We need a 15-inch six-rotor FPV drone that lifts real loads. Our customers run lines, sensors and small supplies over rivers and broken ground, and they fly by live video. It has to carry 8 kg under the belly, tied on with the 25 mm straps they already own, and hover for at least 8 minutes with that on board. I want total thrust of at least twice the loaded weight, so that it can climb and stop in a gust. It must run on our 8-cell packs: 29.6 V, 12 Ah, 2.1 kg each, with XT90 plugs. Use as many as you need. Some payloads also want up to 25 A at pack voltage.

One person carries it, so keep it under 5 kg without packs. With the rotors turning it has to fit on a 1.4 m square pad. In the van it gets a shelf 1 m by 1 m and 25 cm high, with the propellers off. It works outdoors up to 40 °C, with dew and light drizzle. People will hit trees, so a crew must be able to change a broken arm in the field with hand keys, and I want them to carry only one sort of spare arm.

Plan on 500 aircraft a year. It should cost us no more than about 1,000 dollars each to build, without packs. How and where the pieces are made is up to you.

# The design

**What 8 kg asks of each rotor**

I start with the weight. If the bare aircraft comes out at 4.8 kg, two packs add 4.2 kg and the load 8 kg, which makes 17 kg. Each of six rotors then holds 17 × 9.81 / 6 = 27.8 N in a hover.

I estimate 110 A for that hover. Two packs in parallel, drained by 80%, give 24 × 0.8 / 110 h, or 10.5 minutes. One pack would bring the weight down to 14.9 kg and the current to about 90 A, but 12 × 0.8 / 90 h is only 6.4 minutes, and the target is 8. So it carries two packs, strapped on top, with the load underneath.

The propellers are 381 mm across. On a regular hexagon of 820 mm across opposite motors, neighbouring axes are 410 mm apart and the discs clear each other by 29 mm. The sweep is 820 + 381 = 1,201 mm by 1,091 mm, well inside the pad.

**Fixed arms, and where they are held**

Folding arms would pack smaller, but each hinge would have to carry the full root moment without play, six times over. With the propellers off, fixed arms reach 454 mm from the centre, so the aircraft is 908 mm wide and fits the shelf. I keep them fixed.

Each arm is a flat bar 27 mm wide and 10 mm thick, clamped between two 4 mm hub plates by four M4 screws from below. The nuts are pressed into the upper plate, so nobody has to hold them. A spider of the arms' thickness fills the middle. It keeps the plates apart and stops each root, so an arm slides out alone. The root holes are drilled for either side, and one arm fits all six places.

The peak pull of a rotor is 68 N, an estimate from the blades. The root bears on the plates from 28 to 125 mm out, so the outer edge takes 68 × 382 / 97 = 268 N and the inner end 200 N. At the outermost screw hole the moment is 200 × 88 = 17.6 N m. The net section there is 22.5 × 10 mm, which gives 47 MPa.

**The sheet: price against stiffness**

The price aim speaks for a cheap frame. Phenolic laminate costs far less than carbon sheet. It bears about 100 MPa in bending, twice the worked stress, though that leaves out the local rise at the hole's edge.

It fails in stiffness. At 7 GPa, 68 N would bend the 285 mm of free arm by 68 × 285³ / (3 × 7,000 × 2,250) = 33 mm. With about 0.3 kg at its end, the arm would swing at some 13 Hz, which the flight control would feel. Carbon and epoxy at 90 GPa bends 2.6 mm at the same size and swings at some 47 Hz. A phenolic arm that stiff would be 23 mm thick. So I pay for carbon, and rout the plates, spider, arms and camera cheeks from it. It conducts, so boards and most bare joints stand clear of it on spacers, rubber or nylon. The joints of the phase wires hang only 0.6 mm over the arm, so polyimide tape, which isn't in the model yet, is stuck to the arm under them before the motor goes on. Routed carbon also saws at webbing, so the edges of all strap slots are rounded with abrasive paper.

**Motors that drive the propeller directly**

At 350 rpm/V and 29.6 V the motor runs at 10,360 rpm unloaded, and the blades need 8,900 rpm at full pull. No gearing is needed. Peak torque is 0.027 N m/A × 60 A = 1.6 N m. Torque follows thrust, so the hover takes 1.6 × 27.8 / 68 = 0.65 N m, against 0.8 N m that the motor holds for good.

At 3,000 motors a year I buy wound stators, magnets, bearings, washers and screws and make the rest. The base and bell are turned from 7075 aluminium, with the fits that must run true cut in one chucking. The flux ring is turned from steel tube to a 2 mm wall. The shaft is hardened 420 stainless, ground where it runs.

Two sealed 696 bearings sit at the ends of the base's tube, 22 mm between centres. Thrust pulls the shaft up; an end screw and washer pass it to the lower bearing, and that bearing to a shoulder in the base. A wave washer keeps 20 N on the pair.

The propeller sits on sharp teeth cut in the bell's seat. At 3 N m the nut presses with about 2.5 kN, enough to sink the teeth into the hub. Propellers are moulded in PA6-GF30, three of each hand. The fibre-filled nylon suits roots that flex at every turn, and 1,500 of each hand a year carry two moulds.

**Heat goes out on the arms**

Six speed controllers in the hub would sit in one warm box, with eighteen phase wires running out. One on each arm stands 117 mm from the rotor axis, under the disc and in its air, and only a power pair, a signal pair and their plugs cross to the hub. It also makes the arm, controller and motor one spare, if its leads are cut for the farthest plug and its sense of turning is set in the controller.

The board lies in a sawn aluminium channel with slanted windows. Its transistors give their heat through a soft pad to a ducted heat sink bonded over it. I estimate a rise of 21 K at 30 A. The 60 A peak is for bursts only.

**The bay: packs, boards and leads**

The upper hub plate runs on to nose and tail as the floor of a bay 25 mm high, and sixteen standoffs carry the top plate. The camera sits in the nose, tilted 15° up and behind the top plate's horns. The video transmitter and its antenna are at the tail.

Each pack plugs into its own XT90 socket, sold as good for 90 A, in a nylon holder that is printed in powder because 1,000 a year don't pay for a mould. An 8 AWG pair runs from each to the power board. Nothing drawn keeps a full pack from surging into an emptier one, so a guard, or a voltage check before plugging in, must be settled. The hover takes 55 A a socket, and how warm that makes it is to be tested. All six motors at peak would take 360 A, twice what both sockets are sold for, so the flight controller draws the sum back to 180 A within 5 s; that burst needs a test too. The payload has a 12 AWG pair of its own to an XT90 outlet at the tail, rated 30 A. That outlet has sockets, as a pack has, so no pack can be plugged into it.

I leave out a main switch and fuse, since either could stop all rotors at once. The pilot disarms by radio, and pulling the plugs isolates the packs. The payload's pair is another matter: a short out there could set it alight, so its plus lead is fed through a 40 A fuse on the power board. The fuse is made for 60 V, and a full pack has 33.6 V. Whether it safely breaks a dead short across both packs is to be tested. It is soldered, so changing a blown one is workshop work.

**Building and mending it**

Rotors are balanced before they go into their bases. The boards are varnished against dew before they go in, with their plugs, solder pads and the transistors' tops masked, and the soldered joints are varnished afterwards. Each arm is finished with its motor and controller. The nuts are pressed into the upper plate, the boards stacked on it, and the spider and lower plate screwed on loosely. Then the arms slide in one by one and everything is tightened. Camera, receiver and sockets follow, then the top plate, and the propellers last.

To change an arm, the crew turns the aircraft over, takes out four M4 screws, and on a diagonal arm two M3 screws as well. They part two plugs and pull. The top plate stays on.

**Check against the brief**

- 8 kg under the belly: missed until it has legs to stand over its load. The frame is to be tested: the root's worked stress is 47 MPa, and the carbon lay-up bears about 900 MPa along the arm.
- Customers' straps: not settled. Six slots of 26 × 3 mm with round ends take the 25 mm webbing flat if it is no more than 2 mm thick, which must be asked of the buyer.
- Thrust at least twice the weight: 6 × 68 / 167 N = 2.4 by estimate, for up to 5 s at a time; to be tested.
- 8 minutes loaded: 10.5 by estimate, or 24 × 0.8 / 135 h = 8.5 while a payload draws 25 A; to be tested.
- Our packs: met for voltage and plugs, with two XT90 sockets at 29.6 V. The buyer still has to tell us their size and the current they can give.
- 25 A for payloads: met, rated 30 A and fused at 40 A. The fuse's breaking of a dead short is to be tested.
- Under 5 kg: not settled until the legs are drawn, and then to be weighed. By estimate the pieces come to 4.6 kg and the leads to 0.2 kg, which makes 4.8 kg without legs. Legs of 0.5 kg would make it 5.3 kg, so they must stay under 0.2 kg.
- 1.4 m pad: met, 1.20 × 1.09 m.
- Shelf: met, 0.91 × 0.80 m, and 0.21 m high over the antenna, legs off.
- Arm change with hand keys, one spare: met for the keys with a finished spare, motor and controller on, whose sense of turning is then set. How the crew sets it in the field is still to be worked out. Moving a glued controller to a bare arm is workshop work.
- 40 °C: the controllers should reach about 61 °C at 30 A; to be tested. The heat of the motors, power board and video transmitter has yet to be worked out.
- Dew and drizzle: to be tested. The bearings are sealed and the boards varnished, but the motors are open.
- Live video: camera, transmitter and antenna are drawn; their range over rivers and broken ground is to be tested.
- 1,000 dollars: not costed. Fixed arms, one arm for six places and our own motor pieces serve it; carbon sheet works against it. Pieces and labour have to be priced before release.

Two more points stay open. There is no landing gear: the aircraft stands on its screw heads, so a slung load needs a stand, or a hover while it is hooked on. No hand belongs under turning blades, so it must get removable legs taller than its load; their height and stance have to be worked out from the largest load, at a weight under 0.2 kg. And all six propeller nuts are right-handed, so they rely on their locking rings, and the nylon hubs creep under the clamp. How long it holds is to be tested. The rings wear each time the propellers come off, and a loose nut can cost a propeller, so any nut whose ring no longer drags on the thread, and which fingers can turn all the way down, must be replaced.

**Open point**

The model that follows has no legs yet, and that holds up its release.

design.py (build123d, millimetres) builds the pieces and their assembly, and ends with product, the parts list, where each made piece names the folder of its shop programs. Its other words: bodies: what moves as one, the first standing still; joins: how the copies of a body hold; joints: a tree, each at 0 in the pose drawn; cables: drawn only; order: each copy with the way it comes from, and how far; show: about six seconds of the product at work; in_place: wound, tied or threaded where it sits; carries: the load of its use; yearly: how many are made in a year; spec: the ratings, loads, sizes and flows of such a product; drives: what moves each axis; tools: tool points with their payload; balances: it walks, flies, swims or balances; tolerances: datums, sizes and fits that matter, by piece. Part 1 of 2:

FILE: design.py
import functools
import math

from build123d import *


# ---- Layout
WHEELBASE = 820
ROTORS = 6
MOTOR_R = WHEELBASE / 2
ARM_STEP = 360 / ROTORS
BLADE_PHASE = (176, 198, -18, 4, -21, 201)  # where one blade of each rotor stands, from +x
SENSE = (1, -1, 1, -1, 1, -1)  # 1 is anticlockwise from above; neighbours turn opposite ways
HAND = (1, 1, -1, -1, -1, 1)  # the side of the aircraft that each arm is on
PLATE_T = 4
ARM_T = 10
BAY_H = 25
Z_LOWER = 2.2  # the aircraft stands on the heads of its root screws
Z_ARM = Z_LOWER + PLATE_T
Z_UPPER = Z_ARM + ARM_T
Z_FLOOR = Z_UPPER + PLATE_T
Z_LID = Z_FLOOR + BAY_H
Z_TOP = Z_LID + PLATE_T
M2_CLEAR, M3_CLEAR, M4_CLEAR = 2.4, 3.4, 4.5
ROUTER_R = 1.2  # inside corners of the routed plates

# ---- Arm
ARM_W = 27
ARM_START = 28
ARM_PAD = [(-38, ARM_W / 2, 20), (-22, 23, 12), (14, 23, 12), (44, 11, 5)]  # along from the motor axis, across, radius
GUARD_WINDOW = [(23, 12), (37.5, 6)]
GUARD_R = 2.5
SHAFT_OPENING = 11
ROOT_SCREWS = [(116, 0), (88, 6), (62, 0), (40, 0)]  # along, across; the arm is drilled for either side, so one fits all six places
ROOT_POST_R, ROOT_POST_GAP = 107, 15

# ---- Hub plates
LOBE_R, LOBE_W, VALLEY_R = 125, 28, 86
NUT_HOLE, NUT_SHANK, NUT_D, NUT_H = 6.4, 1.5, 8.7, 2  # broaching nut KF2-M4, whose knurl of 6.8 cuts its own seat
KEY_HOLE = 4.5  # a hexagon key reaches the stack screws from below
SPIDER_R, SPIDER_PLAY, SPIDER_CORNER = 54, 0.1, 2.2  # its notches guide and stop the arms' roots
SPIDER_BORE, SPIDER_HEAD_HOLE, SPIDER_SCREW_Y = 26, 6.5, 40
NOSE_FLOOR = [(50, -155, 3), (37, -164, 3), (37, -198, 4), (27, -203, 5), (19, -188, 3)]
TAIL_FLOOR = [(40, 205, 5), (40, 161, 3), (50, 155, 3)]
STACK = 30.5  # controller stack, 30.5 x 30.5 M3
PAYLOAD_SLOT_R, PAYLOAD_SLOT = 62, (26, 3)  # for the payload's straps
AERIAL_HOLE_Y, AERIAL_HOLE_D = 181, 6
LEAD_TIE_X, LEAD_TIE_Y = 27, 102  # where each pair of battery leads is tied down

# ---- Top plate: x, y and corner radius along its +x half, from tail to nose
TOP_OUTLINE = [(11, 193, 3), (17, 206, 4), (30, 201, 6), (41, 191, 4), (41, 161, 2), (50, 155, 3), (50, 112, 4), (76, 97, 6),
               (76, -99, 6), (51, -114, 4), (51, -160, 3), (37, -169, 2), (37, -203, 4), (26, -209, 4), (20, -197, 2)]
SIDE_POST, NOSE_POST, TAIL_POST = (70.5, 38), (27, -195), (19, 198)
CROSS_Y = 111  # middle of the large X
CROSS_SIDE = [(36, 26), (36, 11), (27, 0), (36, -11), (36, -26), (29, -26), (29, -13), (13, 0), (29, 13), (29, 26)]
CROSS_END = [(0, 13), (7, 8), (21, 19), (21, 26), (8, 26), (0, 19)]
LATTICE_Y, LATTICE_DIAMOND = 29, 23
LATTICE_CORNER = [(20, 24), (4, 24), (20, 8)]
VENT_Y, VENT = 64, (40, 8)
STRAP_Y, STRAP_X, STRAP_SLOT = 37, 56, (24, 3)
SOCKET_X, SOCKET_Y, SOCKET_WINDOW = 31.5, 168, (13, 35)
PAD_T = 2
PAD_STRIP, PAD_STRIP_X = (15, 136), 28.5
PAD_BLOCK, PAD_BLOCK_AT = (16, 38), (45, 47)
PAD_BAR, PAD_BAR_Y = (78, 15), 76.5
STRAP_W, STRAP_T, STRAP_H = 22, 2.4, 86
BUCKLE_ANGLE, BUCKLE_L, BUCKLE_WIRE = 22, 12, 2
STRAP_L, STRAP_TAIL_Z = 600, 10  # round two packs it takes 480; empty, the rest is folded back on the loop down to this height

# ---- Camera, 20 mm size
CAMERA_W, CAMERA_H, CAMERA_L = 20, 19, 16
CAMERA_Y, CAMERA_TILT = -182, 15  # the lens stays behind the horns; it can be set from 15 down to 20 up
LENS_D, LENS_NECK_D, LENS_L, LENS_HOOD_L = 17, 13, 15, 3.5
GLASS_D, GLASS_RECESS, GLASS_RISE = 12, 2, 1.5
CHEEK_T, CHEEK_Y, CHEEK_SPAN = 2, -174, (-21, 14)
CHEEK_SLOT, CHEEK_TAB, CHEEK_TAB_H = (18, 2.4), 15.6, 3.8

# ---- Motor 4218, 12 slots and 14 poles; heights from the arm
MOTOR_PCD, MOTOR_SCREW = 30, 4
BASE_D, BASE_T = 40, 6
BASE_SCALLOP_R, BASE_SCALLOP_AT = 7.5, 20
TUBE_D, TUBE_SHOULDER_D, TUBE_BORE = 17.96, 21, 13
BEARING_BORE, BEARING_D, BEARING_W = 6, 15, 5  # ball bearing 696, clearance C3
BEARING_SEAT = BEARING_D - 0.01  # the middle of M6
JOURNAL_D = BEARING_BORE - 0.015  # slides through both inner rings with 0.004 to 0.018 of play
WAVE_WASHER = (8.6, 6.2, 0.5)  # outside, bore, fitted height: it preloads the pair
STATOR_D, STATOR_H, STATOR_BORE, STATOR_Z, SLOTS = 42, 18, 18, 9.5, 12
STATOR_TOP = STATOR_Z + STATOR_H
YOKE_D, TOOTH_W, SHOE_T, SLOT_GAP, COIL_END = 23, 3.6, 1.2, 2, 2.5  # teeth at 1.7 T
LOWER_BEARING_Z, UPPER_BEARING_Z = 0.5, STATOR_TOP - BEARING_W
POLES, MAGNET_T, MAGNET_ARC, AIR_GAP = 14, 1.2, 19, 0.3  # the ring's 2 mm wall behind the magnets carries their flux at 1.6 T
RING_D, RING_Z, RING_H = 49, 7.5, 22
RING_BORE = STATOR_D + 2 * (AIR_GAP + MAGNET_T)
RING_TOP = RING_Z + RING_H
BELL_CEILING, BELL_TOP, SEAT_Z, SEAT_D = 31, 33.5, 35.5, 19
BELL_SPIGOT_H, BELL_INSIDE_D, BELL_BEVEL = 4, 42.8, 1.5
MAGNET_NOTCH = 7.6  # the fingers between these notches space the magnets, which stop on their floors
SPOKES, SPOKE_W, WINDOW_SPAN, WINDOW_R = 6, 3.5, (11.5, 21), 1.7
SERRATIONS, SERRATION_DEPTH = 36, 0.65  # the grooves meet in sharp teeth, which the nut's 2.5 kN (3 N m) sinks into the hub: 5 N m by friction alone
SERRATION_INSIDE_D = 15
GLUE_GAP, LEAD_IN = 0.04, 0.3
SHAFT_D, SHAFT_PRESS, SHAFT_TOP, COLLAR_D = 6, 0.03, 58, 8.6  # propeller thread M6
THREAD_Z, RELIEF_D, RELIEF_W, CENTRE_R = 47, 4.7, 2, 1.1
THREAD_CHAMFER, RING_EDGE = 0.7, 0.2
END_SCREW, END_THREAD, END_HOLE = 3, 8, 11
COLLAR_Z = STATOR_TOP + WAVE_WASHER[2]
LEAD_X = -16.5  # where the phase wires leave the winding

# ---- Propeller 15 x 7, three blades
PROP_D, PROP_PITCH, BLADES = 381, 178, 3
HUB_D, HUB_H, HUB_BORE, HUB_DRAFT = 22, 12, 6.05, 1.5
HUB_POCKETS, HUB_POCKET_R, HUB_POCKET_D, HUB_POCKET_H = 9, 7.3, 3, 9.5  # a rib lies behind the middle of each blade
HUB_PILOT = 5.5  # the bore as moulded, blind under the gate
BLADE_EDGE, BLADE_CAMBER, BLADE_CROWN = 0.7, 0.035, 4.2  # where a section is thicker than edge and crown together, its edges thicken
BLADE_Z = 4.4  # the blades run out straight at this height, so that their own pull doesn't bend the root
BLADE = [  # radius, leading edge, trailing edge, thickness, steepest angle; the first rows blend the root into the hub
    (5, 9.3, 9.3, 5.6, 0), (9, 8.6, 8.7, 5.6, 1), (13, 8.3, 8.8, 5.4, 6), (18, 8.6, 9.9, 5.2, 14), (25, 9.6, 11.8, 4.9, 21), (33, 11.2, 14, 4.7, 24.5), (43, 13, 15.9, 4.4, 26),
    (54, 14.7, 16.8, 4.1, 25), (65, 15.8, 16.8, 3.9, 23), (77, 16.5, 16.3, 3.7, 26), (90, 16.8, 15.4, 3.5, 26), (110, 16.4, 13.6, 3.1, 26),
    (130, 15.1, 11.5, 2.7, 26), (150, 12.9, 9.6, 2.3, 26), (170, 9.8, 7.7, 1.9, 26), (182, 7.4, 6.4, 1.6, 26), (PROP_D / 2, 5.2, 5.2, 1.4, 26)]

# ---- Speed controller; heights from the arm
ESC_R = 293
ESC_BOARD = (54, 23, 1.6)
ESC_PAD_T = 1
TRAY_L, TRAY_W, TRAY_H, TRAY_WALL, TRAY_LEDGE = 34, 26, 13.5, 1.2, (2.3, 3.7)
TRAY_SLOTS, TRAY_SLOT_PITCH, TRAY_SLOT, TRAY_SLOT_R, TRAY_SLOT_Z, TRAY_SLOT_LEAN = 3, 9, (5.8, 7), 1.3, 8.8, 25
ESC_BOARD_Z = ESC_PAD_T + TRAY_LEDGE[1]
ESC_FACE_Z = ESC_BOARD_Z + ESC_BOARD[2]
FET = (6, 5, 0.75)  # PG-WSON-8, with a metal top
FET_X, PHASE_PITCH = (-4, 7), 7.2  # high side and low side
THERMAL_PAD = (19, 21, 0.95)  # squeezed from 1.5
SINK_Z = ESC_FACE_Z + FET[2] + THERMAL_PAD[2]
SINK_L, SINK_LID, SINK_PLAY = 33, 1.3, 0.2  # its lid is bonded on the tray's walls, which set the pad's squeeze and shed heat too
SINK_LID_Z = ESC_PAD_T + TRAY_H - SINK_Z
SINK_FOOT = (20, 0.8)  # lifts the rest 0.7 over the tallest ceramic
SINK_DUCT, SINK_DUCT_Z = (6.4, 4), 3.8  # one behind each window of the tray
ESC_TERMINAL_X, ESC_TIE_X = 23.2, 18.4
ESC_CAP, ESC_CAP_PITCH, ESC_CAP_Y, ESC_CAP_GAP = (10, 16), 5, 5.1, 3  # two cans side by side
ESC_FEED_Y, ESC_FEED_BOW = 9.2, 11.6  # the feed wires on their pads, and beside the cans
ESC_SIGNAL_Y = -8

# ---- Boards in the bay
POWER_BOARD, POWER_CORNER = (96, 100, 3), 3  # twelve layers of heavy copper
HEXAGON_STANDOFF_M = 3  # thread, major diameter
HEXAGON_STANDOFF_L = 5  # length
HEXAGON_STANDOFF_AF = 5.5  # width across flats
HEXAGON_STANDOFF_DEPTH = 2.5  # thread depth from each end; half of L where it runs right through
POWER_SPACER, STACK_SPACER = 3, HEXAGON_STANDOFF_L
POWER_Z = Z_FLOOR + POWER_SPACER
POWER_FACE_Z = POWER_Z + POWER_BOARD[2]
FEED_PAD_X, FEED_PAD_Y = 42.5, (17, 35, 35, 17, -35, -35)  # each arm's pair of pads
FEED_SLANT = (0, 0.3, 0.3, 0, -0.3, -0.3)  # the diagonal arms' wires leave their pads aslant, and pass inside the standoffs
BATTERY_PAD_X, OUTLET_PAD_X, BATTERY_PAD_Y = (5.6, 15), (0, -21.8), 41  # where the leads land: plus, minus
BULK_CAP, BULK_CAP_X, BULK_CAP_PITCH, BULK_PAD_Y = (16, 25), 9, 7.5, 3 - POWER_BOARD[1] / 2
PAYLOAD_FUSE, PAYLOAD_FUSE_Y = (3.1, 10.1, 3.1), 28  # in line with the outlet's plus pad
CONTROLLER, CONTROLLER_CORNER = (46, 62, 1.6), 3
GROMMET_D, GROMMET_NECK, GROMMET_END = 6, 4, 2.1  # each end is squeezed from 2.5
GROMMET_Z = POWER_FACE_Z + STACK_SPACER
CONTROLLER_Z = GROMMET_Z + GROMMET_END
SIGNAL_SOCKET_Y = (0, 7, 7, 0, -7, -7)
SOCKET_AT = {"transmitter": -9, "receiver": 0, "camera": 0, "power": 14, "power board": 21.5}  # x of each lead's socket

# ---- Radios
VTX, VTX_Y, VTX_SINK_H = (38, 38, 1.6), 132, 9
RECEIVER, RECEIVER_Y = (13, 16, 4), 163
AERIAL_L, AERIAL_Y, AERIAL_STEM = 64, 215, (6, 22, 4)
ANTENNA_Z, ANTENNA_LEAN, ANTENNA_L = 34, 25, 188
ANTENNA_CAP = (36, 26, 19)  # across its rim, across its crown, high
SMA_D, SMA_HOLE, SMA_AF = 6.35, 6.6, 8  # SMA, 1/4-36
MOUNT_SLEEVE, MOUNT_BORE, MOUNT_SHELF = 10, 6.3, (14, 3)
MOUNT_KEY = 2  # the shelf is thicker by this round the jack's hexagon, which it keeps from turning
PRINT_PLAY = 0.3  # the standoffs, and no printed piece, take the clamp of the plates

# ---- Plugs, wires and ties
XT60_PITCH = 7.2  # XT60
XT90_PITCH, XT90_PIN, XT90_SHANK, XT90_CUP = 11, 4.5, 6, (6.4, 8)  # XT90
INLET, INLET_MOUTH, INLET_Y = (10, 21, 18), (8.2, 19.2, 11), -6  # XT90 with pins; its place along the window
INLET_WIRE_Z, INLET_WIRE_TURN, INLET_WIRE_BEND = 5.6, 41, 20  # each lead lies in a cross hole of its cup; the rear one turns inboard past the front cup
BOOT_D, BOOT_L = 7.6, 6
HOLDER_COLLAR, HOLDER_FLOOR, HOLDER_LEDGE, HOLDER_BACK = (1.5, 2), 1.5, (4.1, 1.3), 3
HOLDER_EYE, HOLDER_EYE_AT = (6.6, 4.3, 6), (8.4, 14.5)  # outside, bore, length; across, height: they grip the tail plug's leads
OUTLET, OUTLET_Y, OUTLET_Z, OUTLET_BACK = (22.5, 30, 10.4), 213, 11, 1.5  # XT90 with sockets, in its sheath
OUTLET_GRIP, OUTLET_GRIP_Y = (15, 5, 0.4), 6  # a sunk panel on each face
INLINE = (18, 16, 8.4)  # each half of a sheathed XT60 pair
INLINE_AT = ((99, 18, -22), (73, 94, 90), (-73, 94, 90), (-99, 18, 202), (-76, -84, -90), (76, -84, -90))  # x, y, heading
SIGNAL_SOCKET, SIGNAL_PLUG = (6.8, 5.5, 4.2), (2, 4.2, 3.2)  # 1.25 pitch pair on each arm's socket, with what stands out of the plug
BATTERY_WIRE, FEED_WIRE, PHASE_WIRE, SIGNAL_WIRE, COAX = 6.5, 4.4, 3.5, 1.6, 1.8  # 8, 12 and 14 AWG, twin 28 AWG, RG178
BATTERY_CORE, TINNED = 4.2, 5.6
TIE_W, TIE_T, TIE_HEAD = 2.5, 1, (4.7, 5, 4)
SPREAD_R = 218  # from here the feed wires part for the capacitors
WIRE_TIES = ((152, 190, SPREAD_R), (182, SPREAD_R), (160, 180, SPREAD_R), (152, SPREAD_R), (160, 196, SPREAD_R), (160, 196))  # from the middle, arm by arm
PHASE_TIE_R, PHASE_TIED = 323, (0, 3, 4, 5)
TIE_SIDE, ESC_TIE_SIDE = (1, 1, -1, 1, 1, 1), (1, 1, 1, -1, -1, 1)  # the side of each arm on which the heads sit

LOW = (Align.CENTER, Align.CENTER, Align.MIN)
HIGH = (Align.CENTER, Align.CENTER, Align.MAX)


def turned(x, y, angle):
    c, s = math.cos(math.radians(angle)), math.sin(math.radians(angle))
    return x * c - y * s, x * s + y * c


def both_sides(points):
    """A half outline and its mirror image across x = 0."""
    return [*points, *[(-p[0], *p[1:]) for p in reversed(points) if p[0]]]


def quartered(x, y):
    return [(x, y), (-x, y), (-x, -y), (x, -y)]


def outline(points, radius=ROUTER_R):
    """A polygon with round corners; a point's third number is its own radius."""
    if sum(a[0] * b[1] - b[0] * a[1] for a, b in zip(points, [*points[1:], points[0]])) < 0:
        points = points[::-1]
    radii = [p[2] if len(p) > 2 else radius for p in points]
    with BuildSketch() as sketch:
        Polygon(*[p[:2] for p in points], align=None)
        for r in sorted(set(radii) - {0}):
            fillet([sketch.vertices().sort_by_distance((*p[:2], 0))[0] for p, own in zip(points, radii) if own == r], r)
    return sketch.sketch


def revolved(profile):
    """A solid of revolution about z from (radius, height) points."""
    with BuildPart() as part:
        with BuildSketch(Plane.XZ):
            Polygon(*profile, align=None)
        revolve(axis=Axis.Z)
    return part.part


def sleeve(outside, bore, height):
    with BuildPart() as part:
        Cylinder(outside / 2, height, align=LOW)
        Hole(bore / 2)
    return part.part


ROOT_HOLES = [turned(r, HAND[k] * across, k * ARM_STEP) for k in range(ROTORS) for r, across in ROOT_SCREWS]
SPIDER_HOLES = [(0, end * SPIDER_SCREW_Y) for end in (1, -1)]
NUT_HOLES = ROOT_HOLES + SPIDER_HOLES
ROOT_POSTS = [turned(ROOT_POST_R, side * ROOT_POST_GAP / 2, k * ARM_STEP) for k in (1, 2, 4, 5) for side in (1, -1)]
FLOOR_POSTS = [*quartered(*SIDE_POST), *both_sides([NOSE_POST]), *both_sides([TAIL_POST])]
STACK_HOLES = quartered(STACK / 2, STACK / 2)
VTX_HOLES = [(x, VTX_Y + y) for x, y in STACK_HOLES]
LEAD_TIE_HOLES = both_sides([(LEAD_TIE_X + way * (BATTERY_WIRE + TIE_T / 2), LEAD_TIE_Y) for way in (1, -1)])
MOTOR_HOLES = [turned(MOTOR_PCD / 2, 0, 45 + 90 * i) for i in range(4)]
CHEEK_X = (CAMERA_W + CHEEK_T) / 2
CHEEK_SLOTS = both_sides([((CAMERA_W + CHEEK_SLOT[1]) / 2, CHEEK_Y)])  # the camera's screws draw the tabs against the inner walls
FET_PLACES = [(x, lane * PHASE_PITCH) for lane in (1, 0, -1) for x in FET_X]
STAR = [(*turned(x, y, k * ARM_STEP), r) for k in range(ROTORS)
        for x, y, r in ((LOBE_R, -LOBE_W / 2, 4), (LOBE_R, LOBE_W / 2, 4), (*turned(VALLEY_R, 0, ARM_STEP / 2), 20))]


# ======== Frame

def make_arm():
    edge = [(ARM_START, ARM_W / 2, 3), *[(MOTOR_R + u, v, r) for u, v, r in ARM_PAD]]
    window = [(MOTOR_R + u, v) for u, v in GUARD_WINDOW]
    with BuildPart() as arm:
        with BuildSketch():
            add(outline([*edge, *[(x, -y, r) for x, y, r in reversed(edge)]]))
            add(outline([*window, *[(x, -y) for x, y in reversed(window)]], GUARD_R), mode=Mode.SUBTRACT)
        extrude(amount=ARM_T)
        with Locations((MOTOR_R, 0)):
            Hole(SHAFT_OPENING / 2)
            with Locations(*MOTOR_HOLES):
                Hole(M4_CLEAR / 2)
        with Locations(*dict.fromkeys((r, side * across) for r, across in ROOT_SCREWS for side in (1, -1))):
            Hole(M4_CLEAR / 2)
        with Locations((ROOT_POST_R, ROOT_POST_GAP / 2), (ROOT_POST_R, -ROOT_POST_GAP / 2)):
            Hole(M3_CLEAR / 2)
    return arm.part


def make_hub_spider():
    """Cut from the arms' sheet. It keeps the hub plates apart, so that the arms slide in one by one."""
    half, stop = ARM_W / 2 + SPIDER_PLAY, ARM_START - SPIDER_PLAY
    notch = ((SPIDER_R, -half, 3), (stop, -half, SPIDER_CORNER), (stop, half, SPIDER_CORNER), (SPIDER_R, half, 3))
    with BuildPart() as spider:
        extrude(outline([(*turned(x, y, k * ARM_STEP), r) for k in range(ROTORS) for x, y, r in notch]), ARM_T)
        Hole(SPIDER_BORE / 2)
        with Locations(*SPIDER_HOLES):
            Hole(M4_CLEAR / 2)
        with Locations(*STACK_HOLES):
            Hole(SPIDER_HEAD_HOLE / 2)
    return spider.part


def make_lower_hub_plate():
    with BuildPart() as plate:
        with BuildSketch():
            add(outline(STAR))
            with PolarLocations(PAYLOAD_SLOT_R, ROTORS, ARM_STEP / 2):
                SlotOverall(*PAYLOAD_SLOT, rotation=90, mode=Mode.SUBTRACT)
        extrude(amount=PLATE_T)
        with Locations(*NUT_HOLES):
            Hole(M4_CLEAR / 2)
        with Locations(*ROOT_POSTS):
            Hole(M3_CLEAR / 2)
        with Locations(*STACK_HOLES):
            Hole(KEY_HOLE / 2)
    return plate.part


def make_upper_hub_plate():
    """The star that clamps the arms, drawn out to nose and tail as the floor of the bay."""
    side = sorted([p for p in STAR if p[0] > NOSE_FLOOR[0][0] + 1], key=lambda p: -p[1])
    front_lobe = STAR[-3][1]
    with BuildPart() as plate:
        with BuildSketch():
            add(outline(both_sides([*TAIL_FLOOR, (TAIL_FLOOR[-1][0], -front_lobe, 3), *side, (NOSE_FLOOR[0][0], front_lobe, 3), *NOSE_FLOOR])))
            with Locations(*CHEEK_SLOTS):
                SlotOverall(*CHEEK_SLOT, rotation=90, mode=Mode.SUBTRACT)
        extrude(amount=PLATE_T)
        with Locations(*NUT_HOLES):
            Hole(NUT_HOLE / 2)
        with Locations(*ROOT_POSTS, *FLOOR_POSTS, *STACK_HOLES, *VTX_HOLES, *LEAD_TIE_HOLES):
            Hole(M3_CLEAR / 2)
        with Locations((0, AERIAL_HOLE_Y)):
            Hole(AERIAL_HOLE_D / 2)
    return plate.part


def socket_shape(inset=0.0):
    """Square toward the nose and round toward the tail."""
    w, l = (size / 2 - inset for size in SOCKET_WINDOW)
    return outline([(w, -l, 2 - inset), (w, l, 5.5 - inset), (-w, l, 5.5 - inset), (-w, -l, 2 - inset)])


def make_top_plate():
    with BuildPart() as plate:
        with BuildSketch():
            add(outline(both_sides(TOP_OUTLINE)))
            for end in (1, -1):
                for side in (1, -1):
                    add(outline([(side * x, end * CROSS_Y + y) for x, y in CROSS_SIDE]), mode=Mode.SUBTRACT)
                    for way in (1, -1):
                        add(outline([(side * x, end * LATTICE_Y + way * y) for x, y in LATTICE_CORNER]), mode=Mode.SUBTRACT)
                add(outline(both_sides([(x, end * (CROSS_Y - y)) for x, y in CROSS_END])), mode=Mode.SUBTRACT)
                with Locations((0, end * LATTICE_Y)):
                    RectangleRounded(LATTICE_DIAMOND, LATTICE_DIAMOND, ROUTER_R, rotation=45, mode=Mode.SUBTRACT)
                with Locations((0, end * VENT_Y)):
                    RectangleRounded(*VENT, ROUTER_R, mode=Mode.SUBTRACT)
            add(outline(both_sides([(x, -CROSS_Y - y) for x, y in CROSS_END])), mode=Mode.SUBTRACT)
            with Locations(*quartered(STRAP_X, STRAP_Y)):
                SlotOverall(*STRAP_SLOT, rotation=90, mode=Mode.SUBTRACT)
            with Locations(*CHEEK_SLOTS):
                SlotOverall(*CHEEK_SLOT, rotation=90, mode=Mode.SUBTRACT)
            with Locations(*both_sides([(SOCKET_X, SOCKET_Y)])):
                add(socket_shape(), mode=Mode.SUBTRACT)
        extrude(amount=PLATE_T)
        with Locations(*ROOT_POSTS, *FLOOR_POSTS):
            Hole(M3_CLEAR / 2)
    return plate.part


def make_camera_plate():
    """A cheek with a tab into each plate; the notches let the tabs' shoulders seat."""
    top, tab, notch = BAY_H / 2, CHEEK_TAB / 2, 2 * ROUTER_R + 0.2
    tongue = both_sides([(tab, top + CHEEK_TAB_H, 0.5), (tab, top - 2), (tab + notch, top - 2), (tab + notch, top, 0.5)][::-1])
    half = [(CHEEK_SPAN[1], top, 1), *tongue, (CHEEK_SPAN[0], top, 3)]
    with BuildPart() as plate:
        extrude(outline([*half, *[(p[0], -p[1], *p[2:]) for p in reversed(half)]]), CHEEK_T)
        with Locations((CAMERA_Y - CHEEK_Y, 0)):
            Hole(M2_CLEAR / 2)
    return plate.part


def pad(size, thickness, radius=1):
    with BuildPart() as part:
        with BuildSketch():
            RectangleRounded(*size, radius)
        extrude(amount=thickness)
    return part.part


def make_battery_pad_strip():
    return pad(PAD_STRIP, PAD_T)


def make_battery_pad_block():
    return pad(PAD_BLOCK, PAD_T)


def make_battery_pad_bar():
    return pad(PAD_BAR, PAD_T)


# ======== Motor

def make_motor_base():
    lead, top = LEAD_IN, STATOR_TOP
    seat, bore, tube = BEARING_SEAT / 2, TUBE_BORE / 2, TUBE_D / 2
    with BuildPart() as base:
        add(revolved([(seat + lead, 0), (BASE_D / 2, 0), (BASE_D / 2, BASE_T), (TUBE_SHOULDER_D / 2, BASE_T), (TUBE_SHOULDER_D / 2, STATOR_Z),
                      (tube, STATOR_Z), (tube, top - lead), (tube - lead, top), (seat + lead, top), (seat, top - lead), (seat, UPPER_BEARING_Z),
                      (bore, UPPER_BEARING_Z), (bore, LOWER_BEARING_Z + BEARING_W), (seat, LOWER_BEARING_Z + BEARING_W), (seat, lead)]))
        with PolarLocations(BASE_SCALLOP_AT, len(MOTOR_HOLES)):  # air comes in here, and the phase wires go out
            Cylinder(BASE_SCALLOP_R, BASE_T, align=LOW, mode=Mode.SUBTRACT)
        with Locations(*MOTOR_HOLES):
            Hole(MOTOR_SCREW / 2)
    return base.part


def bell_window():
    """The opening between two spokes."""
    reach = 2 * WINDOW_SPAN[1]
    apex = SPOKE_W / 2 / math.sin(math.pi / SPOKES)
    with BuildSketch() as window:
        Circle(WINDOW_SPAN[1])
        Circle(WINDOW_SPAN[0], mode=Mode.SUBTRACT)
        spread = reach * math.tan(math.pi / SPOKES)
        Polygon((apex, 0), (apex + reach, -spread), (apex + reach, spread), align=None, mode=Mode.INTERSECT)
        fillet(window.vertices(), WINDOW_R)
    return window.sketch


def make_motor_bell():
    lead, rim, bore = LEAD_IN, RING_D / 2, SHAFT_D / 2
    spigot, foot = (RING_BORE - GLUE_GAP) / 2, RING_TOP - BELL_SPIGOT_H
    with BuildPart() as bell:
        add(revolved([(bore + lead, BELL_CEILING), (BELL_INSIDE_D / 2, BELL_CEILING), (BELL_INSIDE_D / 2, foot), (spigot - lead, foot), (spigot, foot + lead),
                      (spigot, RING_TOP), (rim, RING_TOP), (rim, BELL_TOP - BELL_BEVEL), (rim - BELL_BEVEL, BELL_TOP), (SEAT_D / 2, BELL_TOP),
                      (SEAT_D / 2, SEAT_Z), (bore, SEAT_Z), (bore, BELL_CEILING + lead)]))
        with BuildSketch(Plane.XY.offset(BELL_CEILING)):
            with PolarLocations(0, SPOKES):
                add(bell_window())
        extrude(amount=BELL_TOP - BELL_CEILING, mode=Mode.SUBTRACT)
        with BuildSketch(Plane.XY.offset(foot)):
            with PolarLocations(spigot, POLES):
                Rectangle(4 * MAGNET_T, MAGNET_NOTCH)
        extrude(amount=STATOR_TOP - foot, mode=Mode.SUBTRACT)
        with BuildSketch(Plane.YZ.offset(bore - 1)) as groove:  # the serration bites into the propeller's hub
            with Locations((0, SEAT_Z)):
                RegularPolygon(SERRATION_DEPTH, 4)
        cutter = extrude(groove.sketch, SEAT_D / 2, mode=Mode.PRIVATE)
        with Locations((0, 0, SEAT_Z)):  # the middle is relieved, so that only the teeth bear
            Cylinder(SERRATION_INSIDE_D / 2, SERRATION_DEPTH, align=HIGH, mode=Mode.SUBTRACT)
        with PolarLocations(0, SERRATIONS):
            add(cutter, mode=Mode.SUBTRACT)
    return bell.part


def make_flux_ring():
    with BuildPart() as ring:
        Cylinder(RING_D / 2, RING_H, align=LOW)
        Hole(RING_BORE / 2)
        chamfer(ring.edges().filter_by(GeomType.CIRCLE), RING_EDGE)
    return ring.part


def make_motor_shaft():
    lead, r, journal, seat = LEAD_IN, SHAFT_D / 2, JOURNAL_D / 2, (SHAFT_D + SHAFT_PRESS) / 2
    foot, relief = LOWER_BEARING_Z, THREAD_Z - RELIEF_W
    with BuildPart() as shaft:
        add(revolved([(0, foot), (journal - lead, foot), (journal, foot + lead), (journal, COLLAR_Z), (COLLAR_D / 2, COLLAR_Z), (COLLAR_D / 2, BELL_CEILING),
                      (seat, BELL_CEILING), (seat, SEAT_Z - 1), (r, SEAT_Z - 0.5), (r, relief), (RELIEF_D / 2, relief), (RELIEF_D / 2, THREAD_Z),
                      (r, THREAD_Z), (r, SHAFT_TOP - THREAD_CHAMFER), (r - THREAD_CHAMFER, SHAFT_TOP), (CENTRE_R, SHAFT_TOP), (0, SHAFT_TOP - CENTRE_R)]))
        with Locations((0, 0, foot)):
            Cone(END_SCREW / 2 + 0.2, 0, END_SCREW / 2 + 0.2, align=LOW, mode=Mode.SUBTRACT)
            Cylinder(END_SCREW / 2, END_THREAD, align=LOW, mode=Mode.SUBTRACT)
            Cylinder((END_SCREW - 0.5) / 2, END_HOLE, align=LOW, mode=Mode.SUBTRACT)
    return shaft.part


@functools.cache
def make_stator_stack():
    with BuildPart() as stack:
        with BuildSketch(Plane.XY.offset(STATOR_Z)):
            Circle(STATOR_D / 2)
            Circle(STATOR_D / 2 - SHOE_T, mode=Mode.SUBTRACT)
            with PolarLocations(STATOR_D / 2, SLOTS, 180 / SLOTS):
                Rectangle(4 * SHOE_T, SLOT_GAP, mode=Mode.SUBTRACT)
            with PolarLocations(STATOR_D / 4, SLOTS):
                Rectangle(STATOR_D / 2 - SHOE_T, TOOTH_W)
            Circle(YOKE_D / 2)
            Circle(STATOR_BORE / 2, mode=Mode.SUBTRACT)
        extrude(amount=STATOR_H)
    return stack.part


def make_stator_winding():
    """Twelve coils, the ring of wire that links them, and the three lead-outs."""
    inner, outer = YOKE_D / 2 + 0.4, STATOR_D / 2 - SHOE_T - 0.7
    half = lambda r: r * math.tan(math.pi / SLOTS) - 0.3
    with BuildPart() as coil:
        for r in (inner, outer):
            with BuildSketch(Plane.YZ.offset(r)):
                with Locations((0, STATOR_Z + STATOR_H / 2)):
                    RectangleRounded(2 * half(r), STATOR_H + 2 * COIL_END, COIL_END - 0.3)
        loft(ruled=True)
        with Locations((0, 0, STATOR_Z)):
            Box(STATOR_D, TOOTH_W, STATOR_H, align=LOW, mode=Mode.SUBTRACT)
    with BuildPart() as winding:
        with PolarLocations(0, SLOTS):
            add(coil.part)
        with Locations((0, 0, STATOR_Z - COIL_END)):
            add(sleeve(2 * (1.5 - LEAD_X), 2 * (-1.5 - LEAD_X), 1.5))
        with Locations(*[(LEAD_X, lane * PHASE_WIRE, 0.6) for lane in (1, 0, -1)]):
            Cylinder(1, STATOR_Z - COIL_END, align=LOW)
    return winding.part


def make_magnet():
    with BuildPart() as magnet:
        with BuildSketch(Plane.XZ.rotated((0, 0, -MAGNET_ARC / 2))):
            with Locations((STATOR_D / 2 + AIR_GAP, STATOR_Z)):
                Rectangle(MAGNET_T - GLUE_GAP / 2, STATOR_H, align=Align.MIN)
        revolve(axis=Axis.Z, revolution_arc=MAGNET_ARC)
    return magnet.part


def make_bearing_inner():
    return sleeve(8.9, BEARING_BORE, BEARING_W)


def make_bearing_outer():
    with BuildPart() as ring:
        add(sleeve(BEARING_D, 9.4, BEARING_W))
        chamfer(ring.edges().filter_by(GeomType.CIRCLE).sort_by(SortBy.RADIUS)[-2:], 0.3)
    return ring.part


# ======== Propeller

def camber_line(row, sense, u):
    """The point of a blade's mean line at the share u of its chord, from the leading edge."""
    radius, lead, trail, _, steepest = row
    angle = min(math.atan(PROP_PITCH / (2 * math.pi * radius)), math.radians(steepest))
    y = lead - u * (lead + trail)
    arch = 4 * BLADE_CAMBER * (lead + trail) * u * (1 - u) * min(steepest / 26, 1)
    return Vector(radius, sense * y, BLADE_Z + y * math.tan(angle) + arch)


def blade_section(row, sense):
    shares = (0, 0.04, 0.12, 0.3, 0.5, 0.7, 0.87, 1)
    fullness = (0, 0.42, 0.76, 1, 0.9, 0.62, 0.29, 0)
    edge = max(BLADE_EDGE, row[3] - BLADE_CROWN)
    sides = [[camber_line(row, sense, u) + Vector(0, 0, way * (edge + (row[3] - edge) * f) / 2) for u, f in zip(shares, fullness)] for way in (1, -1)]
    back, face = (Edge.make_spline(points, parameters=list(shares)) for points in sides)
    return Face(Wire([back, Edge.make_line(sides[0][-1], sides[1][-1]), face, Edge.make_line(sides[1][0], sides[0][0])]))


@functools.cache
def moulded_propeller(sense):
    taper = math.tan(math.radians(HUB_DRAFT))
    foot, head = (HUB_D / 2 - height * taper for height in (BLADE_Z, HUB_H - BLADE_Z))
    with BuildPart() as blade:
        loft([blade_section(row, sense) for row in BLADE])
    with BuildPart() as prop:
        add(revolved([(0, 0), (foot, 0), (HUB_D / 2, BLADE_Z), (head, HUB_H - 0.8), (head - 0.8, HUB_H), (0, HUB_H)]))
        with PolarLocations(0, BLADES):
            add(blade.part)
        Cone(HUB_PILOT / 2, HUB_PILOT / 2 - HUB_POCKET_H * taper, HUB_POCKET_H, align=LOW, mode=Mode.SUBTRACT)
        with PolarLocations(HUB_POCKET_R, HUB_POCKETS, 180 / HUB_POCKETS):
            Cone(HUB_POCKET_D / 2, HUB_POCKET_D / 2 - HUB_POCKET_H * taper, HUB_POCKET_H, align=LOW, mode=Mode.SUBTRACT)
    return prop.part


@functools.cache
def propeller(sense):
    with BuildPart() as prop:
        add(moulded_propeller(sense))
        Hole(HUB_BORE / 2)
    return prop.part


def make_propeller_ccw():
    return propeller(1)


def make_propeller_cw():
    return propeller(-1)


# ======== Speed controller

def tray_section():
    wall, ledge = TRAY_W / 2 - TRAY_WALL, TRAY_W / 2 - TRAY_LEDGE[0]
    return both_sides([(TRAY_W / 2, 0), (TRAY_W / 2, TRAY_H), (wall, TRAY_H), (wall, TRAY_LEDGE[1]), (ledge, TRAY_LEDGE[1]), (ledge, TRAY_WALL)])


def slanted(size, radius):
    """A window or duct that leans along +x, about its middle."""
    lean = math.tan(math.radians(TRAY_SLOT_LEAN))
    return outline([(x + y * lean, y) for x, y in quartered(size[0] / 2, size[1] / 2)], radius)


def make_esc_tray():
    with BuildPart() as tray:
        with BuildSketch(Plane.YZ):
            Polygon(*tray_section(), align=None)
        extrude(amount=TRAY_L / 2, both=True)
        with BuildSketch(Plane.XZ):
            with Locations((0, TRAY_SLOT_Z)):
                with GridLocations(TRAY_SLOT_PITCH, 0, TRAY_SLOTS, 1):
                    add(slanted(TRAY_SLOT, TRAY_SLOT_R))
        extrude(amount=TRAY_W / 2, both=True, mode=Mode.SUBTRACT)
    return tray.part


def sink_section():
    """Its ducts lie in line with the tray's windows; y = 0 is the foot."""
    (foot, rise), middle, top = SINK_FOOT, sum(FET_X) / 2, SINK_LID_Z + SINK_LID
    shift = (SINK_Z + SINK_DUCT_Z - ESC_PAD_T - TRAY_SLOT_Z) * math.tan(math.radians(TRAY_SLOT_LEAN))
    with BuildSketch() as section:
        add(outline([(middle + foot / 2, 0), (middle + foot / 2, rise), (SINK_L / 2, rise), (SINK_L / 2, top, 0.6),
                     (-SINK_L / 2, top, 0.6), (-SINK_L / 2, rise), (middle - foot / 2, rise), (middle - foot / 2, 0)], 0.3))
        with Locations((shift, SINK_DUCT_Z)):
            with GridLocations(TRAY_SLOT_PITCH, 0, TRAY_SLOTS, 1):
                add(slanted(SINK_DUCT, 0.8), mode=Mode.SUBTRACT)
    return section.sketch


def make_esc_heat_sink():
    with BuildPart() as sink:
        with BuildSketch(Plane.XZ):
            add(sink_section())
        extrude(amount=TRAY_W / 2, both=True)
        with GridLocations(0, TRAY_W, 1, 2):  # a rebate at each end, for the tray's walls
            Box(SINK_L, 2 * (TRAY_WALL + SINK_PLAY), SINK_LID_Z, align=LOW, mode=Mode.SUBTRACT)
    return sink.part


def make_esc_pad():
    return pad((TRAY_L, TRAY_W), ESC_PAD_T)


def make_thermal_pad():
    return pad(THERMAL_PAD[:2], THERMAL_PAD[2])


def make_esc_board():
    return pad(ESC_BOARD[:2], ESC_BOARD[2])


def make_mosfet():
    with BuildPart() as fet:
        Box(*FET, align=LOW)
    return fet.part


def capacitor(size, pitch, lead_l, lead_z):
    """An electrolytic that lies along -x, its leads along +x on z = 0."""
    with BuildPart() as cap:
        with BuildSketch(Plane.YZ):
            with Locations((0, lead_z)):
                Circle(size[0] / 2)
        extrude(amount=-size[1])
        fillet(cap.edges().filter_by(GeomType.CIRCLE), 0.6)
        with BuildSketch(Plane.YZ):
            with Locations((pitch / 2, 0.3), (-pitch / 2, 0.3)):
                Rectangle(0.8, 0.6)
        extrude(amount=lead_l)
    return cap.part


def make_esc_capacitor():
    return capacitor(ESC_CAP, ESC_CAP_PITCH, ESC_CAP_GAP + 4.5, ESC_CAP[0] / 2 - ESC_FACE_Z)


def make_bulk_capacitor():
    return capacitor(BULK_CAP, BULK_CAP_PITCH, 6, Z_FLOOR + BULK_CAP[0] / 2 - POWER_FACE_Z)


def tie(inside, width=ARM_W, thickness=ARM_T, head_z=-1):
    """A cable tie round a laminate and what lies on it; inside is the +y half of the loop above the laminate."""
    loop = both_sides([(width / 2, -thickness), (width / 2, 0), *inside])
    with BuildPart() as part:
        with BuildSketch(Plane.YZ):
            Polygon(*loop, align=None)
            offset(amount=TIE_T)
            Polygon(*loop, align=None, mode=Mode.SUBTRACT)
        extrude(amount=TIE_W / 2, both=True)
        with BuildSketch(Plane.XY.offset(head_z)):
            with Locations((0, width / 2 + TIE_HEAD[1] / 2 + TIE_T / 2)):
                RectangleRounded(*TIE_HEAD[:2], 1)
        extrude(amount=TIE_HEAD[2])
    return part.part


def make_wire_tie():
    return tie([(FEED_WIRE - 0.8, FEED_WIRE)])


def make_esc_tie():
    return tie([(ESC_BOARD[1] / 2, ESC_FACE_Z)])


def make_phase_tie():
    return tie([(PHASE_PITCH + PHASE_WIRE / 2, ESC_FACE_Z + PHASE_WIRE)])


def make_lead_tie():
    return tie([(BATTERY_WIRE, BATTERY_WIRE - 1), (BATTERY_WIRE - 1, BATTERY_WIRE)], 2 * BATTERY_WIRE, PLATE_T, 0)


# ======== Boards of the stack

def board(size, corner, hole):
    with BuildPart() as part:
        add(pad(size[:2], size[2], corner))
        with Locations(*STACK_HOLES):
            Hole(hole / 2)
    return part.part


def make_power_board():
    return board(POWER_BOARD, POWER_CORNER, 3.2)


def make_payload_fuse():
    return pad(PAYLOAD_FUSE[:2], PAYLOAD_FUSE[2], 0.3)


def make_flight_controller():
    return board(CONTROLLER, CONTROLLER_CORNER, GROMMET_NECK)


def make_grommet():
    neck = GROMMET_END + CONTROLLER[2]
    return revolved([(1.5, 0), (GROMMET_D / 2, 0), (GROMMET_D / 2, GROMMET_END), (GROMMET_NECK / 2, GROMMET_END), (GROMMET_NECK / 2, neck),
                     (GROMMET_D / 2, neck), (GROMMET_D / 2, neck + GROMMET_END), (1.5, neck + GROMMET_END)])


# ======== Camera and radios

def make_camera():
    """Looks along -y; the origin is its pivot."""
    with BuildPart() as camera:
        Box(CAMERA_W, CAMERA_L, CAMERA_H)
        fillet(camera.edges().filter_by(Axis.Y), 2)
        with BuildSketch(Plane.XZ.offset(CAMERA_L / 2)):
            Circle(LENS_NECK_D / 2)
        extrude(amount=LENS_L - LENS_HOOD_L)
        with BuildSketch(Plane.XZ.offset(CAMERA_L / 2 + LENS_L)):
            Circle(LENS_D / 2)
        extrude(amount=-LENS_HOOD_L)
        chamfer(camera.edges().group_by(Axis.Y)[0], 1)
        with Locations(Plane.XZ.offset(CAMERA_L / 2 + LENS_L)):  # the glass lies behind the hood's rim
            Hole(LENS_NECK_D / 2, GLASS_RECESS)
        with Locations(Plane.YZ.offset(CAMERA_W / 2), Plane.YZ.rotated((0, 0, 180)).offset(CAMERA_W / 2)):
            Hole(1, 4.5)
    return camera.part


def make_camera_lens():
    seat, radius = CAMERA_L / 2 + LENS_L - GLASS_RECESS, (GLASS_D ** 2 / 4 + GLASS_RISE ** 2) / (2 * GLASS_RISE)
    with BuildPart() as lens:
        with Locations((0, radius - GLASS_RISE - seat, 0)):
            Sphere(radius)
        split(bisect_by=Plane.XZ.offset(seat))
    return lens.part


def make_video_transmitter():
    with BuildPart() as vtx:
        add(board(VTX, 3, 3.2))
        with BuildSketch(Plane.XY.offset(VTX[2])):
            RectangleRounded(VTX[0] - 2, VTX[1] - 2, 1)
            with Locations(*STACK_HOLES):
                Rectangle(9, 9, mode=Mode.SUBTRACT)
        extrude(amount=VTX_SINK_H)
        with Locations((0, 0, VTX[2] + 4)):
            with GridLocations(3, 0, 11, 1):
                Box(1.6, VTX[1], VTX_SINK_H, align=LOW, mode=Mode.SUBTRACT)
    return vtx.part


def make_receiver():
    return pad(RECEIVER[:2], RECEIVER[2])


def make_receiver_aerial():
    with BuildPart() as aerial:
        with Locations((0, 3 - AERIAL_STEM[1] / 2)):
            Box(*AERIAL_STEM)
        fillet(aerial.edges().filter_by(Axis.Z), 2)
        Cylinder(1.4, AERIAL_L, rotation=(0, 90, 0))
        with GridLocations(AERIAL_L - 6, 0, 2, 1):
            Cylinder(1.8, 6, rotation=(0, 90, 0))
    return aerial.part


def make_aerial_grommet():
    neck, rim = AERIAL_HOLE_D / 2, AERIAL_HOLE_D / 2 + 1.5
    return revolved([(2, -1), (rim, -1), (rim, 0), (neck, 0), (neck, PLATE_T), (rim, PLATE_T), (rim, PLATE_T + 1), (2, PLATE_T + 1)])


def make_antenna_mount():
    """Slides over the two tail standoffs; its shelf leans aft."""
    shelf = Plane((0, 0, ANTENNA_Z - Z_FLOOR), x_dir=(1, 0, 0), z_dir=(0, *turned(0, 1, -ANTENNA_LEAN)))
    with BuildPart() as mount:
        with Locations(*both_sides([(TAIL_POST[0], 0)])):
            Cylinder(MOUNT_SLEEVE / 2, BAY_H - PRINT_PLAY, align=LOW)
        with BuildSketch(shelf):
            add(outline([*both_sides([(TAIL_POST[0], 3.5), (8, MOUNT_SHELF[0] / 2)]), *both_sides([(-TAIL_POST[0], -3.5), (-8, -MOUNT_SHELF[0] / 2)])], 0))
            Circle(SMA_HOLE / 2, mode=Mode.SUBTRACT)
        extrude(amount=-MOUNT_SHELF[1] - MOUNT_KEY)
        with BuildSketch(shelf.offset(-MOUNT_SHELF[1])):
            RegularPolygon((SMA_AF + PRINT_PLAY) / 2, 6, major_radius=False)
        extrude(amount=-MOUNT_KEY, mode=Mode.SUBTRACT)
        with Locations(*both_sides([(TAIL_POST[0], 0)])):
            Hole(MOUNT_BORE / 2)
    return mount.part


def hexagon(across_flats, bore, height):
    with BuildPart() as part:
        with BuildSketch():
            RegularPolygon(across_flats / 2, 6, major_radius=False)
            Circle(bore / 2, mode=Mode.SUBTRACT)
        extrude(amount=height)
    return part.part


def make_sma_jack():
    """Right-angle bulkhead jack; z = 0 is the top of the shelf."""
    under = -MOUNT_SHELF[1]
    with BuildPart() as jack:
        with Locations((0, 0, under - 2)):
            add(hexagon(SMA_AF, 1, 2))
            Box(6, 6, 6, align=HIGH)
            Cylinder(SMA_D / 2, 15, align=LOW)
        with Locations((0, -5, under - 5)):
            Cylinder(1.5, 8, rotation=(90, 0, 0))
    return jack.part


def make_sma_nut():
    return hexagon(SMA_AF, SMA_D, 2)


def make_antenna_plug():
    with BuildPart() as plug:
        with Locations((0, 0, 5)):
            add(hexagon(SMA_AF, SMA_D, 5))
        add(revolved([(0, 10), (4, 10), (4, 13), (3, 13.5), (3, 15), (4.6, 15.5), (4.6, 19), (3, 20.5), (0, 20.5)]))
    return plug.part


def make_antenna():
    rim, crown, high = ANTENNA_CAP[0] / 2, ANTENNA_CAP[1] / 2, ANTENNA_L - ANTENNA_CAP[2]
    with BuildPart() as antenna:
        with BuildSketch(Plane.XZ) as profile:
            Polygon((0, 20.5), (3, 20.5), (2.3, 40), (2.3, high - 12), (3.4, high - 11), (3.4, high), (rim + 1.5, high), (crown, ANTENNA_L), (0, ANTENNA_L), align=None)
            fillet(profile.vertices().filter_by(lambda v: v.X > crown - 1), 3)
        revolve(axis=Axis.Z)
    return antenna.part


# ======== Plugs and straps

def make_socket_holder():
    """The wired socket slides in from the front, onto two ledges; the floor keeps its cups off the plate, and the top plate catches the collar."""
    height, seat, (rim, collar) = BAY_H + PLATE_T, BAY_H + PLATE_T - INLET[2], HOLDER_COLLAR
    front, back, under = -SOCKET_WINDOW[1] / 2, INLET_Y + INLET[1] / 2, BAY_H - PRINT_PLAY
    from_back = (Align.CENTER, Align.MAX, Align.MIN)
    with BuildPart() as holder:
        with BuildSketch(Plane.XY.offset(under)):
            add(socket_shape(0.2))
        extrude(amount=height - under)
        with BuildSketch(Plane.XY.offset(under)):
            add(socket_shape(-rim))
        extrude(amount=-collar)
        with Locations((0, back + HOLDER_BACK, 0)):
            Box(SOCKET_WINDOW[0] + 2 * rim, back + HOLDER_BACK - front, under - collar, align=from_back)
        with BuildSketch(Plane.XZ.offset(-front)):
            with Locations(*both_sides([HOLDER_EYE_AT])):
                Circle(HOLDER_EYE[0] / 2)
        extrude(amount=-HOLDER_EYE[2])
        with BuildSketch(Plane.XZ):
            with Locations(*both_sides([HOLDER_EYE_AT])):
                Circle(HOLDER_EYE[1] / 2)
        extrude(amount=SOCKET_WINDOW[1], both=True, mode=Mode.SUBTRACT)
        with Locations((0, back, seat)):
            Box(INLET[0] + PRINT_PLAY, SOCKET_WINDOW[1], INLET[2], align=from_back, mode=Mode.SUBTRACT)
        with Locations((0, back, HOLDER_FLOOR)):
            Box(2 * HOLDER_LEDGE[0], SOCKET_WINDOW[1], seat, align=from_back, mode=Mode.SUBTRACT)
            Box(2 * SOCKET_WINDOW[0], SOCKET_WINDOW[1], seat - HOLDER_LEDGE[1] - HOLDER_FLOOR, align=from_back, mode=Mode.SUBTRACT)
    return holder.part


def make_battery_socket():
    """XT90, mouth up; z = 0 is its mouth, and the bevelled end is minus."""
    w, l, depth = INLET_MOUTH[0] / 2, INLET_MOUTH[1] / 2, INLET_MOUTH[2]
    with BuildPart() as socket:
        Box(*INLET, align=HIGH)
        with BuildSketch():
            add(outline(both_sides([(w / 2, -l), (w, 2.5 - l), (w, l)]), 0.5))
        extrude(amount=-depth, mode=Mode.SUBTRACT)
        with GridLocations(0, XT90_PITCH, 1, 2):
            Hole(XT90_SHANK / 2)
    return socket.part


def make_battery_contact():
    """Its lead comes in along +y."""
    pin, shank, cup, foot = XT90_PIN / 2, XT90_SHANK / 2, XT90_CUP[0] / 2, -INLET[2] - XT90_CUP[1]
    with BuildPart() as contact:
        add(revolved([(0, -1), (pin - 0.6, -1), (pin, -2), (pin, -INLET_MOUTH[2]), (shank, -INLET_MOUTH[2]), (shank, -INLET[2]), (cup, -INLET[2]), (cup, foot), (0, foot)]))
        with Locations(Plane((0, -cup, Z_FLOOR + INLET_WIRE_Z - Z_TOP), z_dir=(0, -1, 0))):
            Hole(BATTERY_CORE / 2, cup + 2)
    return contact.part


def make_contact_boot():
    """Shrunk over the cup and the end of its lead; z = 0 is the lead's axis."""
    top = BAY_H + PLATE_T - INLET[2] - INLET_WIRE_Z
    with BuildPart() as boot:
        with Locations((0, 0, top)):
            Cylinder(BOOT_D / 2, top + BOOT_D / 2, align=HIGH)
        with BuildSketch(Plane.XZ):
            Circle(BOOT_D / 2 - 0.1)
        extrude(amount=BOOT_L)
        with Locations((0, 0, top)):
            Hole(XT90_CUP[0] / 2, XT90_CUP[1])
        with Locations(Plane.XZ.offset(BOOT_L)):
            Hole(BATTERY_WIRE / 2, BOOT_L - 2)
    return boot.part

def make_tail_plug():
    """XT90, mouth toward +y; y = 0 is the back of its sheath, which shuts in the solder cups."""
    width, length, height = OUTLET
    with BuildPart() as plug:
        with BuildSketch(Plane.XZ):
            RectangleRounded(width, height, 2)
        extrude(amount=-length)
        with BuildSketch(Plane.XZ.offset(-OUTLET_BACK - XT90_CUP[1])):  # seam between sheath and body
            Rectangle(2 * width, 2 * height)
            RectangleRounded(width - 1, height - 1, 1.5, mode=Mode.SUBTRACT)
        extrude(amount=-0.8, mode=Mode.SUBTRACT)
        with Locations(*[(0, OUTLET_GRIP_Y, side * (height - OUTLET_GRIP[2]) / 2) for side in (1, -1)]):
            Box(*OUTLET_GRIP, mode=Mode.SUBTRACT)
        with Locations(Plane((0, length, 0), x_dir=(1, 0, 0), z_dir=(0, 1, 0))):
            with GridLocations(XT90_PITCH, 0, 2, 1):
                Hole(XT90_CUP[0] / 2, length - OUTLET_BACK)
                Hole(FEED_WIRE / 2)
    return plug.part


def make_tail_contact():
    cup, wire, pin, tip = XT90_CUP[0] / 2, FEED_WIRE / 2, XT90_PIN / 2, OUTLET[1] - 1
    return revolved([(0, OUTLET_BACK + TINNED), (wire, OUTLET_BACK + TINNED), (wire, OUTLET_BACK), (cup, OUTLET_BACK), (cup, tip),
                     (pin, tip), (pin, tip - INLET_MOUTH[2]), (0, tip - INLET_MOUTH[2])])


def make_inline_half():
    """One half of a sheathed XT60 pair, from the mating face at x = 0 to its sheath."""
    length, width, height = INLINE
    with BuildPart() as half:
        with BuildSketch(Plane.YZ):
            with Locations((0, height / 2)):
                RectangleRounded(width, height, 1.5)
        extrude(amount=length)
        with BuildSketch(Plane.YZ.offset(7)):
            with Locations((0, height / 2)):
                Rectangle(2 * width, 2 * height)
                RectangleRounded(width - 1.2, height - 1.2, 1, mode=Mode.SUBTRACT)
        extrude(amount=1, mode=Mode.SUBTRACT)
    return half.part


def buckle_place():
    radius = (STRAP_X ** 2 + STRAP_H ** 2) / (2 * STRAP_H)
    return Pos(0, STRAP_H - radius) * Rot(0, 0, -BUCKLE_ANGLE) * Pos(0, radius - 0.3)


def make_strap_buckle():
    """Strap and buckle are drawn in their own plane: y up from the top plate, z across the webbing."""
    with BuildPart() as buckle:
        with BuildSketch(Plane(buckle_place() * Plane.XZ.location)):
            RectangleRounded(BUCKLE_L + BUCKLE_WIRE, STRAP_W + 2 * BUCKLE_WIRE + 0.4, BUCKLE_WIRE)
            Rectangle(BUCKLE_L - BUCKLE_WIRE, STRAP_W + 0.4, mode=Mode.SUBTRACT)
        extrude(amount=BUCKLE_WIRE / 2, both=True)
    return buckle.part


def make_battery_strap():
    with BuildPart() as strap:
        with BuildSketch():
            for grow, mode in ((STRAP_T / 2, Mode.ADD), (-STRAP_T / 2, Mode.SUBTRACT)):
                x, low = STRAP_X + grow, -PLATE_T - STRAP_T / 2 - grow
                with BuildLine():
                    ThreePointArc((x, 0), (0, STRAP_H + grow), (-x, 0))
                    Polyline((-x, 0), (-x, low), (x, low), (x, 0))
                make_face(mode=mode)
            radius = (STRAP_X ** 2 + STRAP_H ** 2) / (2 * STRAP_H)
            with BuildSketch(mode=Mode.PRIVATE) as tails:  # each end is folded back on the loop
                with Locations((0, STRAP_H - radius)):
                    Circle(radius + 1.5 * STRAP_T)
                    Circle(radius, mode=Mode.SUBTRACT)
                with Locations((0, STRAP_TAIL_Z)):
                    Rectangle(4 * radius, 2 * radius, align=(Align.CENTER, Align.MAX), mode=Mode.SUBTRACT)
                with Locations(buckle_place()):
                    Rectangle(BUCKLE_L + 5, 6 * STRAP_T, mode=Mode.SUBTRACT)
            add(tails.sketch)
            with Locations(buckle_place()):  # each end wraps a bar of the buckle
                with GridLocations(BUCKLE_L + 5, 0, 2, 1):
                    SlotOverall(11, BUCKLE_WIRE + 3)
                with GridLocations(BUCKLE_L, 0, 2, 1):
                    Rectangle(BUCKLE_WIRE, BUCKLE_WIRE, mode=Mode.SUBTRACT)
        extrude(amount=STRAP_W / 2, both=True)
    return strap.part


# ======== Standard fasteners

def button_screw(d, length):
    """ISO 7380."""
    head, high, key = {3: (5.7, 1.65, 2), 4: (7.6, 2.2, 2.5)}[d]
    with BuildPart() as screw:
        with BuildSketch(Plane.XZ):
            with BuildLine():
                Polyline((0.28 * head, high), (0, high), (0, -length), (0.38 * d, -length), (d / 2, 0.12 * d - length), (d / 2, 0), (head / 2, 0), (head / 2, 0.15 * high))
                RadiusArc((head / 2, 0.15 * high), (0.28 * head, high), -0.55 * head)
            make_face()
        revolve(axis=Axis.Z)
        with BuildSketch(Plane.XY.offset(high)):
            RegularPolygon(key / 2, 6, major_radius=False)
        extrude(amount=-0.6 * high, mode=Mode.SUBTRACT)
    return screw.part


def make_camera_screw():
    """ISO 4762 M2 x 6."""
    with BuildPart() as screw:
        Cylinder(1.9, 2, align=LOW)
        Cylinder(1, 6, align=HIGH)
        with BuildSketch(Plane.XY.offset(2)):
            RegularPolygon(0.75, 6, major_radius=False)
        extrude(amount=-1.1, mode=Mode.SUBTRACT)
    return screw.part


def lock_nut(d, across_flats, hexagon_h, height):
    """ISO 10511 for M3, ISO 7040 for M6."""
    with BuildPart() as nut:
        add(hexagon(across_flats, d, hexagon_h))
        add(revolved([(d / 2, hexagon_h), (0.47 * across_flats, hexagon_h), (0.4 * across_flats, height), (d / 2, height)]))
    return nut.part


def make_stack_spacer():
    up = (Align.CENTER, Align.CENTER, Align.MIN)
    with BuildPart() as standoff:
        Cylinder(0.59 * HEXAGON_STANDOFF_AF, HEXAGON_STANDOFF_L, align=up)
        chamfer(standoff.edges().filter_by(GeomType.CIRCLE), 0.08 * HEXAGON_STANDOFF_AF)  # turned ends, which cut the hexagon's corners
        with BuildSketch():
            RegularPolygon(HEXAGON_STANDOFF_AF / 2, 6, major_radius=False, rotation=30)
        extrude(amount=HEXAGON_STANDOFF_L, mode=Mode.INTERSECT)
        with Locations((0, 0, 0), (0, 0, HEXAGON_STANDOFF_L - HEXAGON_STANDOFF_DEPTH)):
            Cylinder(HEXAGON_STANDOFF_M / 2, HEXAGON_STANDOFF_DEPTH, align=up, mode=Mode.SUBTRACT)  # threads, at their major diameter
    return standoff.part


def make_press_nut():
    return revolved([(2, -NUT_SHANK), (NUT_HOLE / 2, -NUT_SHANK), (NUT_HOLE / 2, 0), (NUT_D / 2, 0), (NUT_D / 2, NUT_H), (2, NUT_H)])


# ======== Places

ARMS = [Rot(0, 0, k * ARM_STEP) * Pos(0, 0, Z_UPPER) for k in range(ROTORS)]  # x outward, z = 0 on top of the arm
MOTORS = [arm * Pos(MOTOR_R, 0, 0) for arm in ARMS]
SPINNERS = [motor * Rot(0, 0, BLADE_PHASE[k] - k * ARM_STEP) for k, motor in enumerate(MOTORS)]
ESCS = [arm * Pos(ESC_R, 0, 0) for arm in ARMS]
INLINES = [Pos(x, y, Z_FLOOR) * Rot(0, 0, heading) for x, y, heading in INLINE_AT]
SIGNALS = [place * Pos(5 - INLINE[0], 3 if k % 3 == 1 else -2, INLINE[2]) for k, place in enumerate(INLINES)]
SOCKETS = [Pos(side * SOCKET_X, SOCKET_Y, 0) for side in (1, -1)]
CUPS = [Pos(side * SOCKET_X, SOCKET_Y + INLET_Y + end * XT90_PITCH / 2, 0) * Rot(0, 0, -side * turn)
        for side in (1, -1) for end, turn in ((1, INLET_WIRE_TURN), (-1, 0))]  # plus and minus of each socket; the lead leaves along -y
TAIL = Pos(-SOCKET_X, OUTLET_Y, Z_FLOOR + OUTLET_Z)
CAMERA = Pos(0, CAMERA_Y, Z_FLOOR + BAY_H / 2) * Rot(-CAMERA_TILT, 0, 0)
ANTENNA = Pos(0, TAIL_POST[1], ANTENNA_Z) * Rot(-ANTENNA_LEAN, 0, 0)
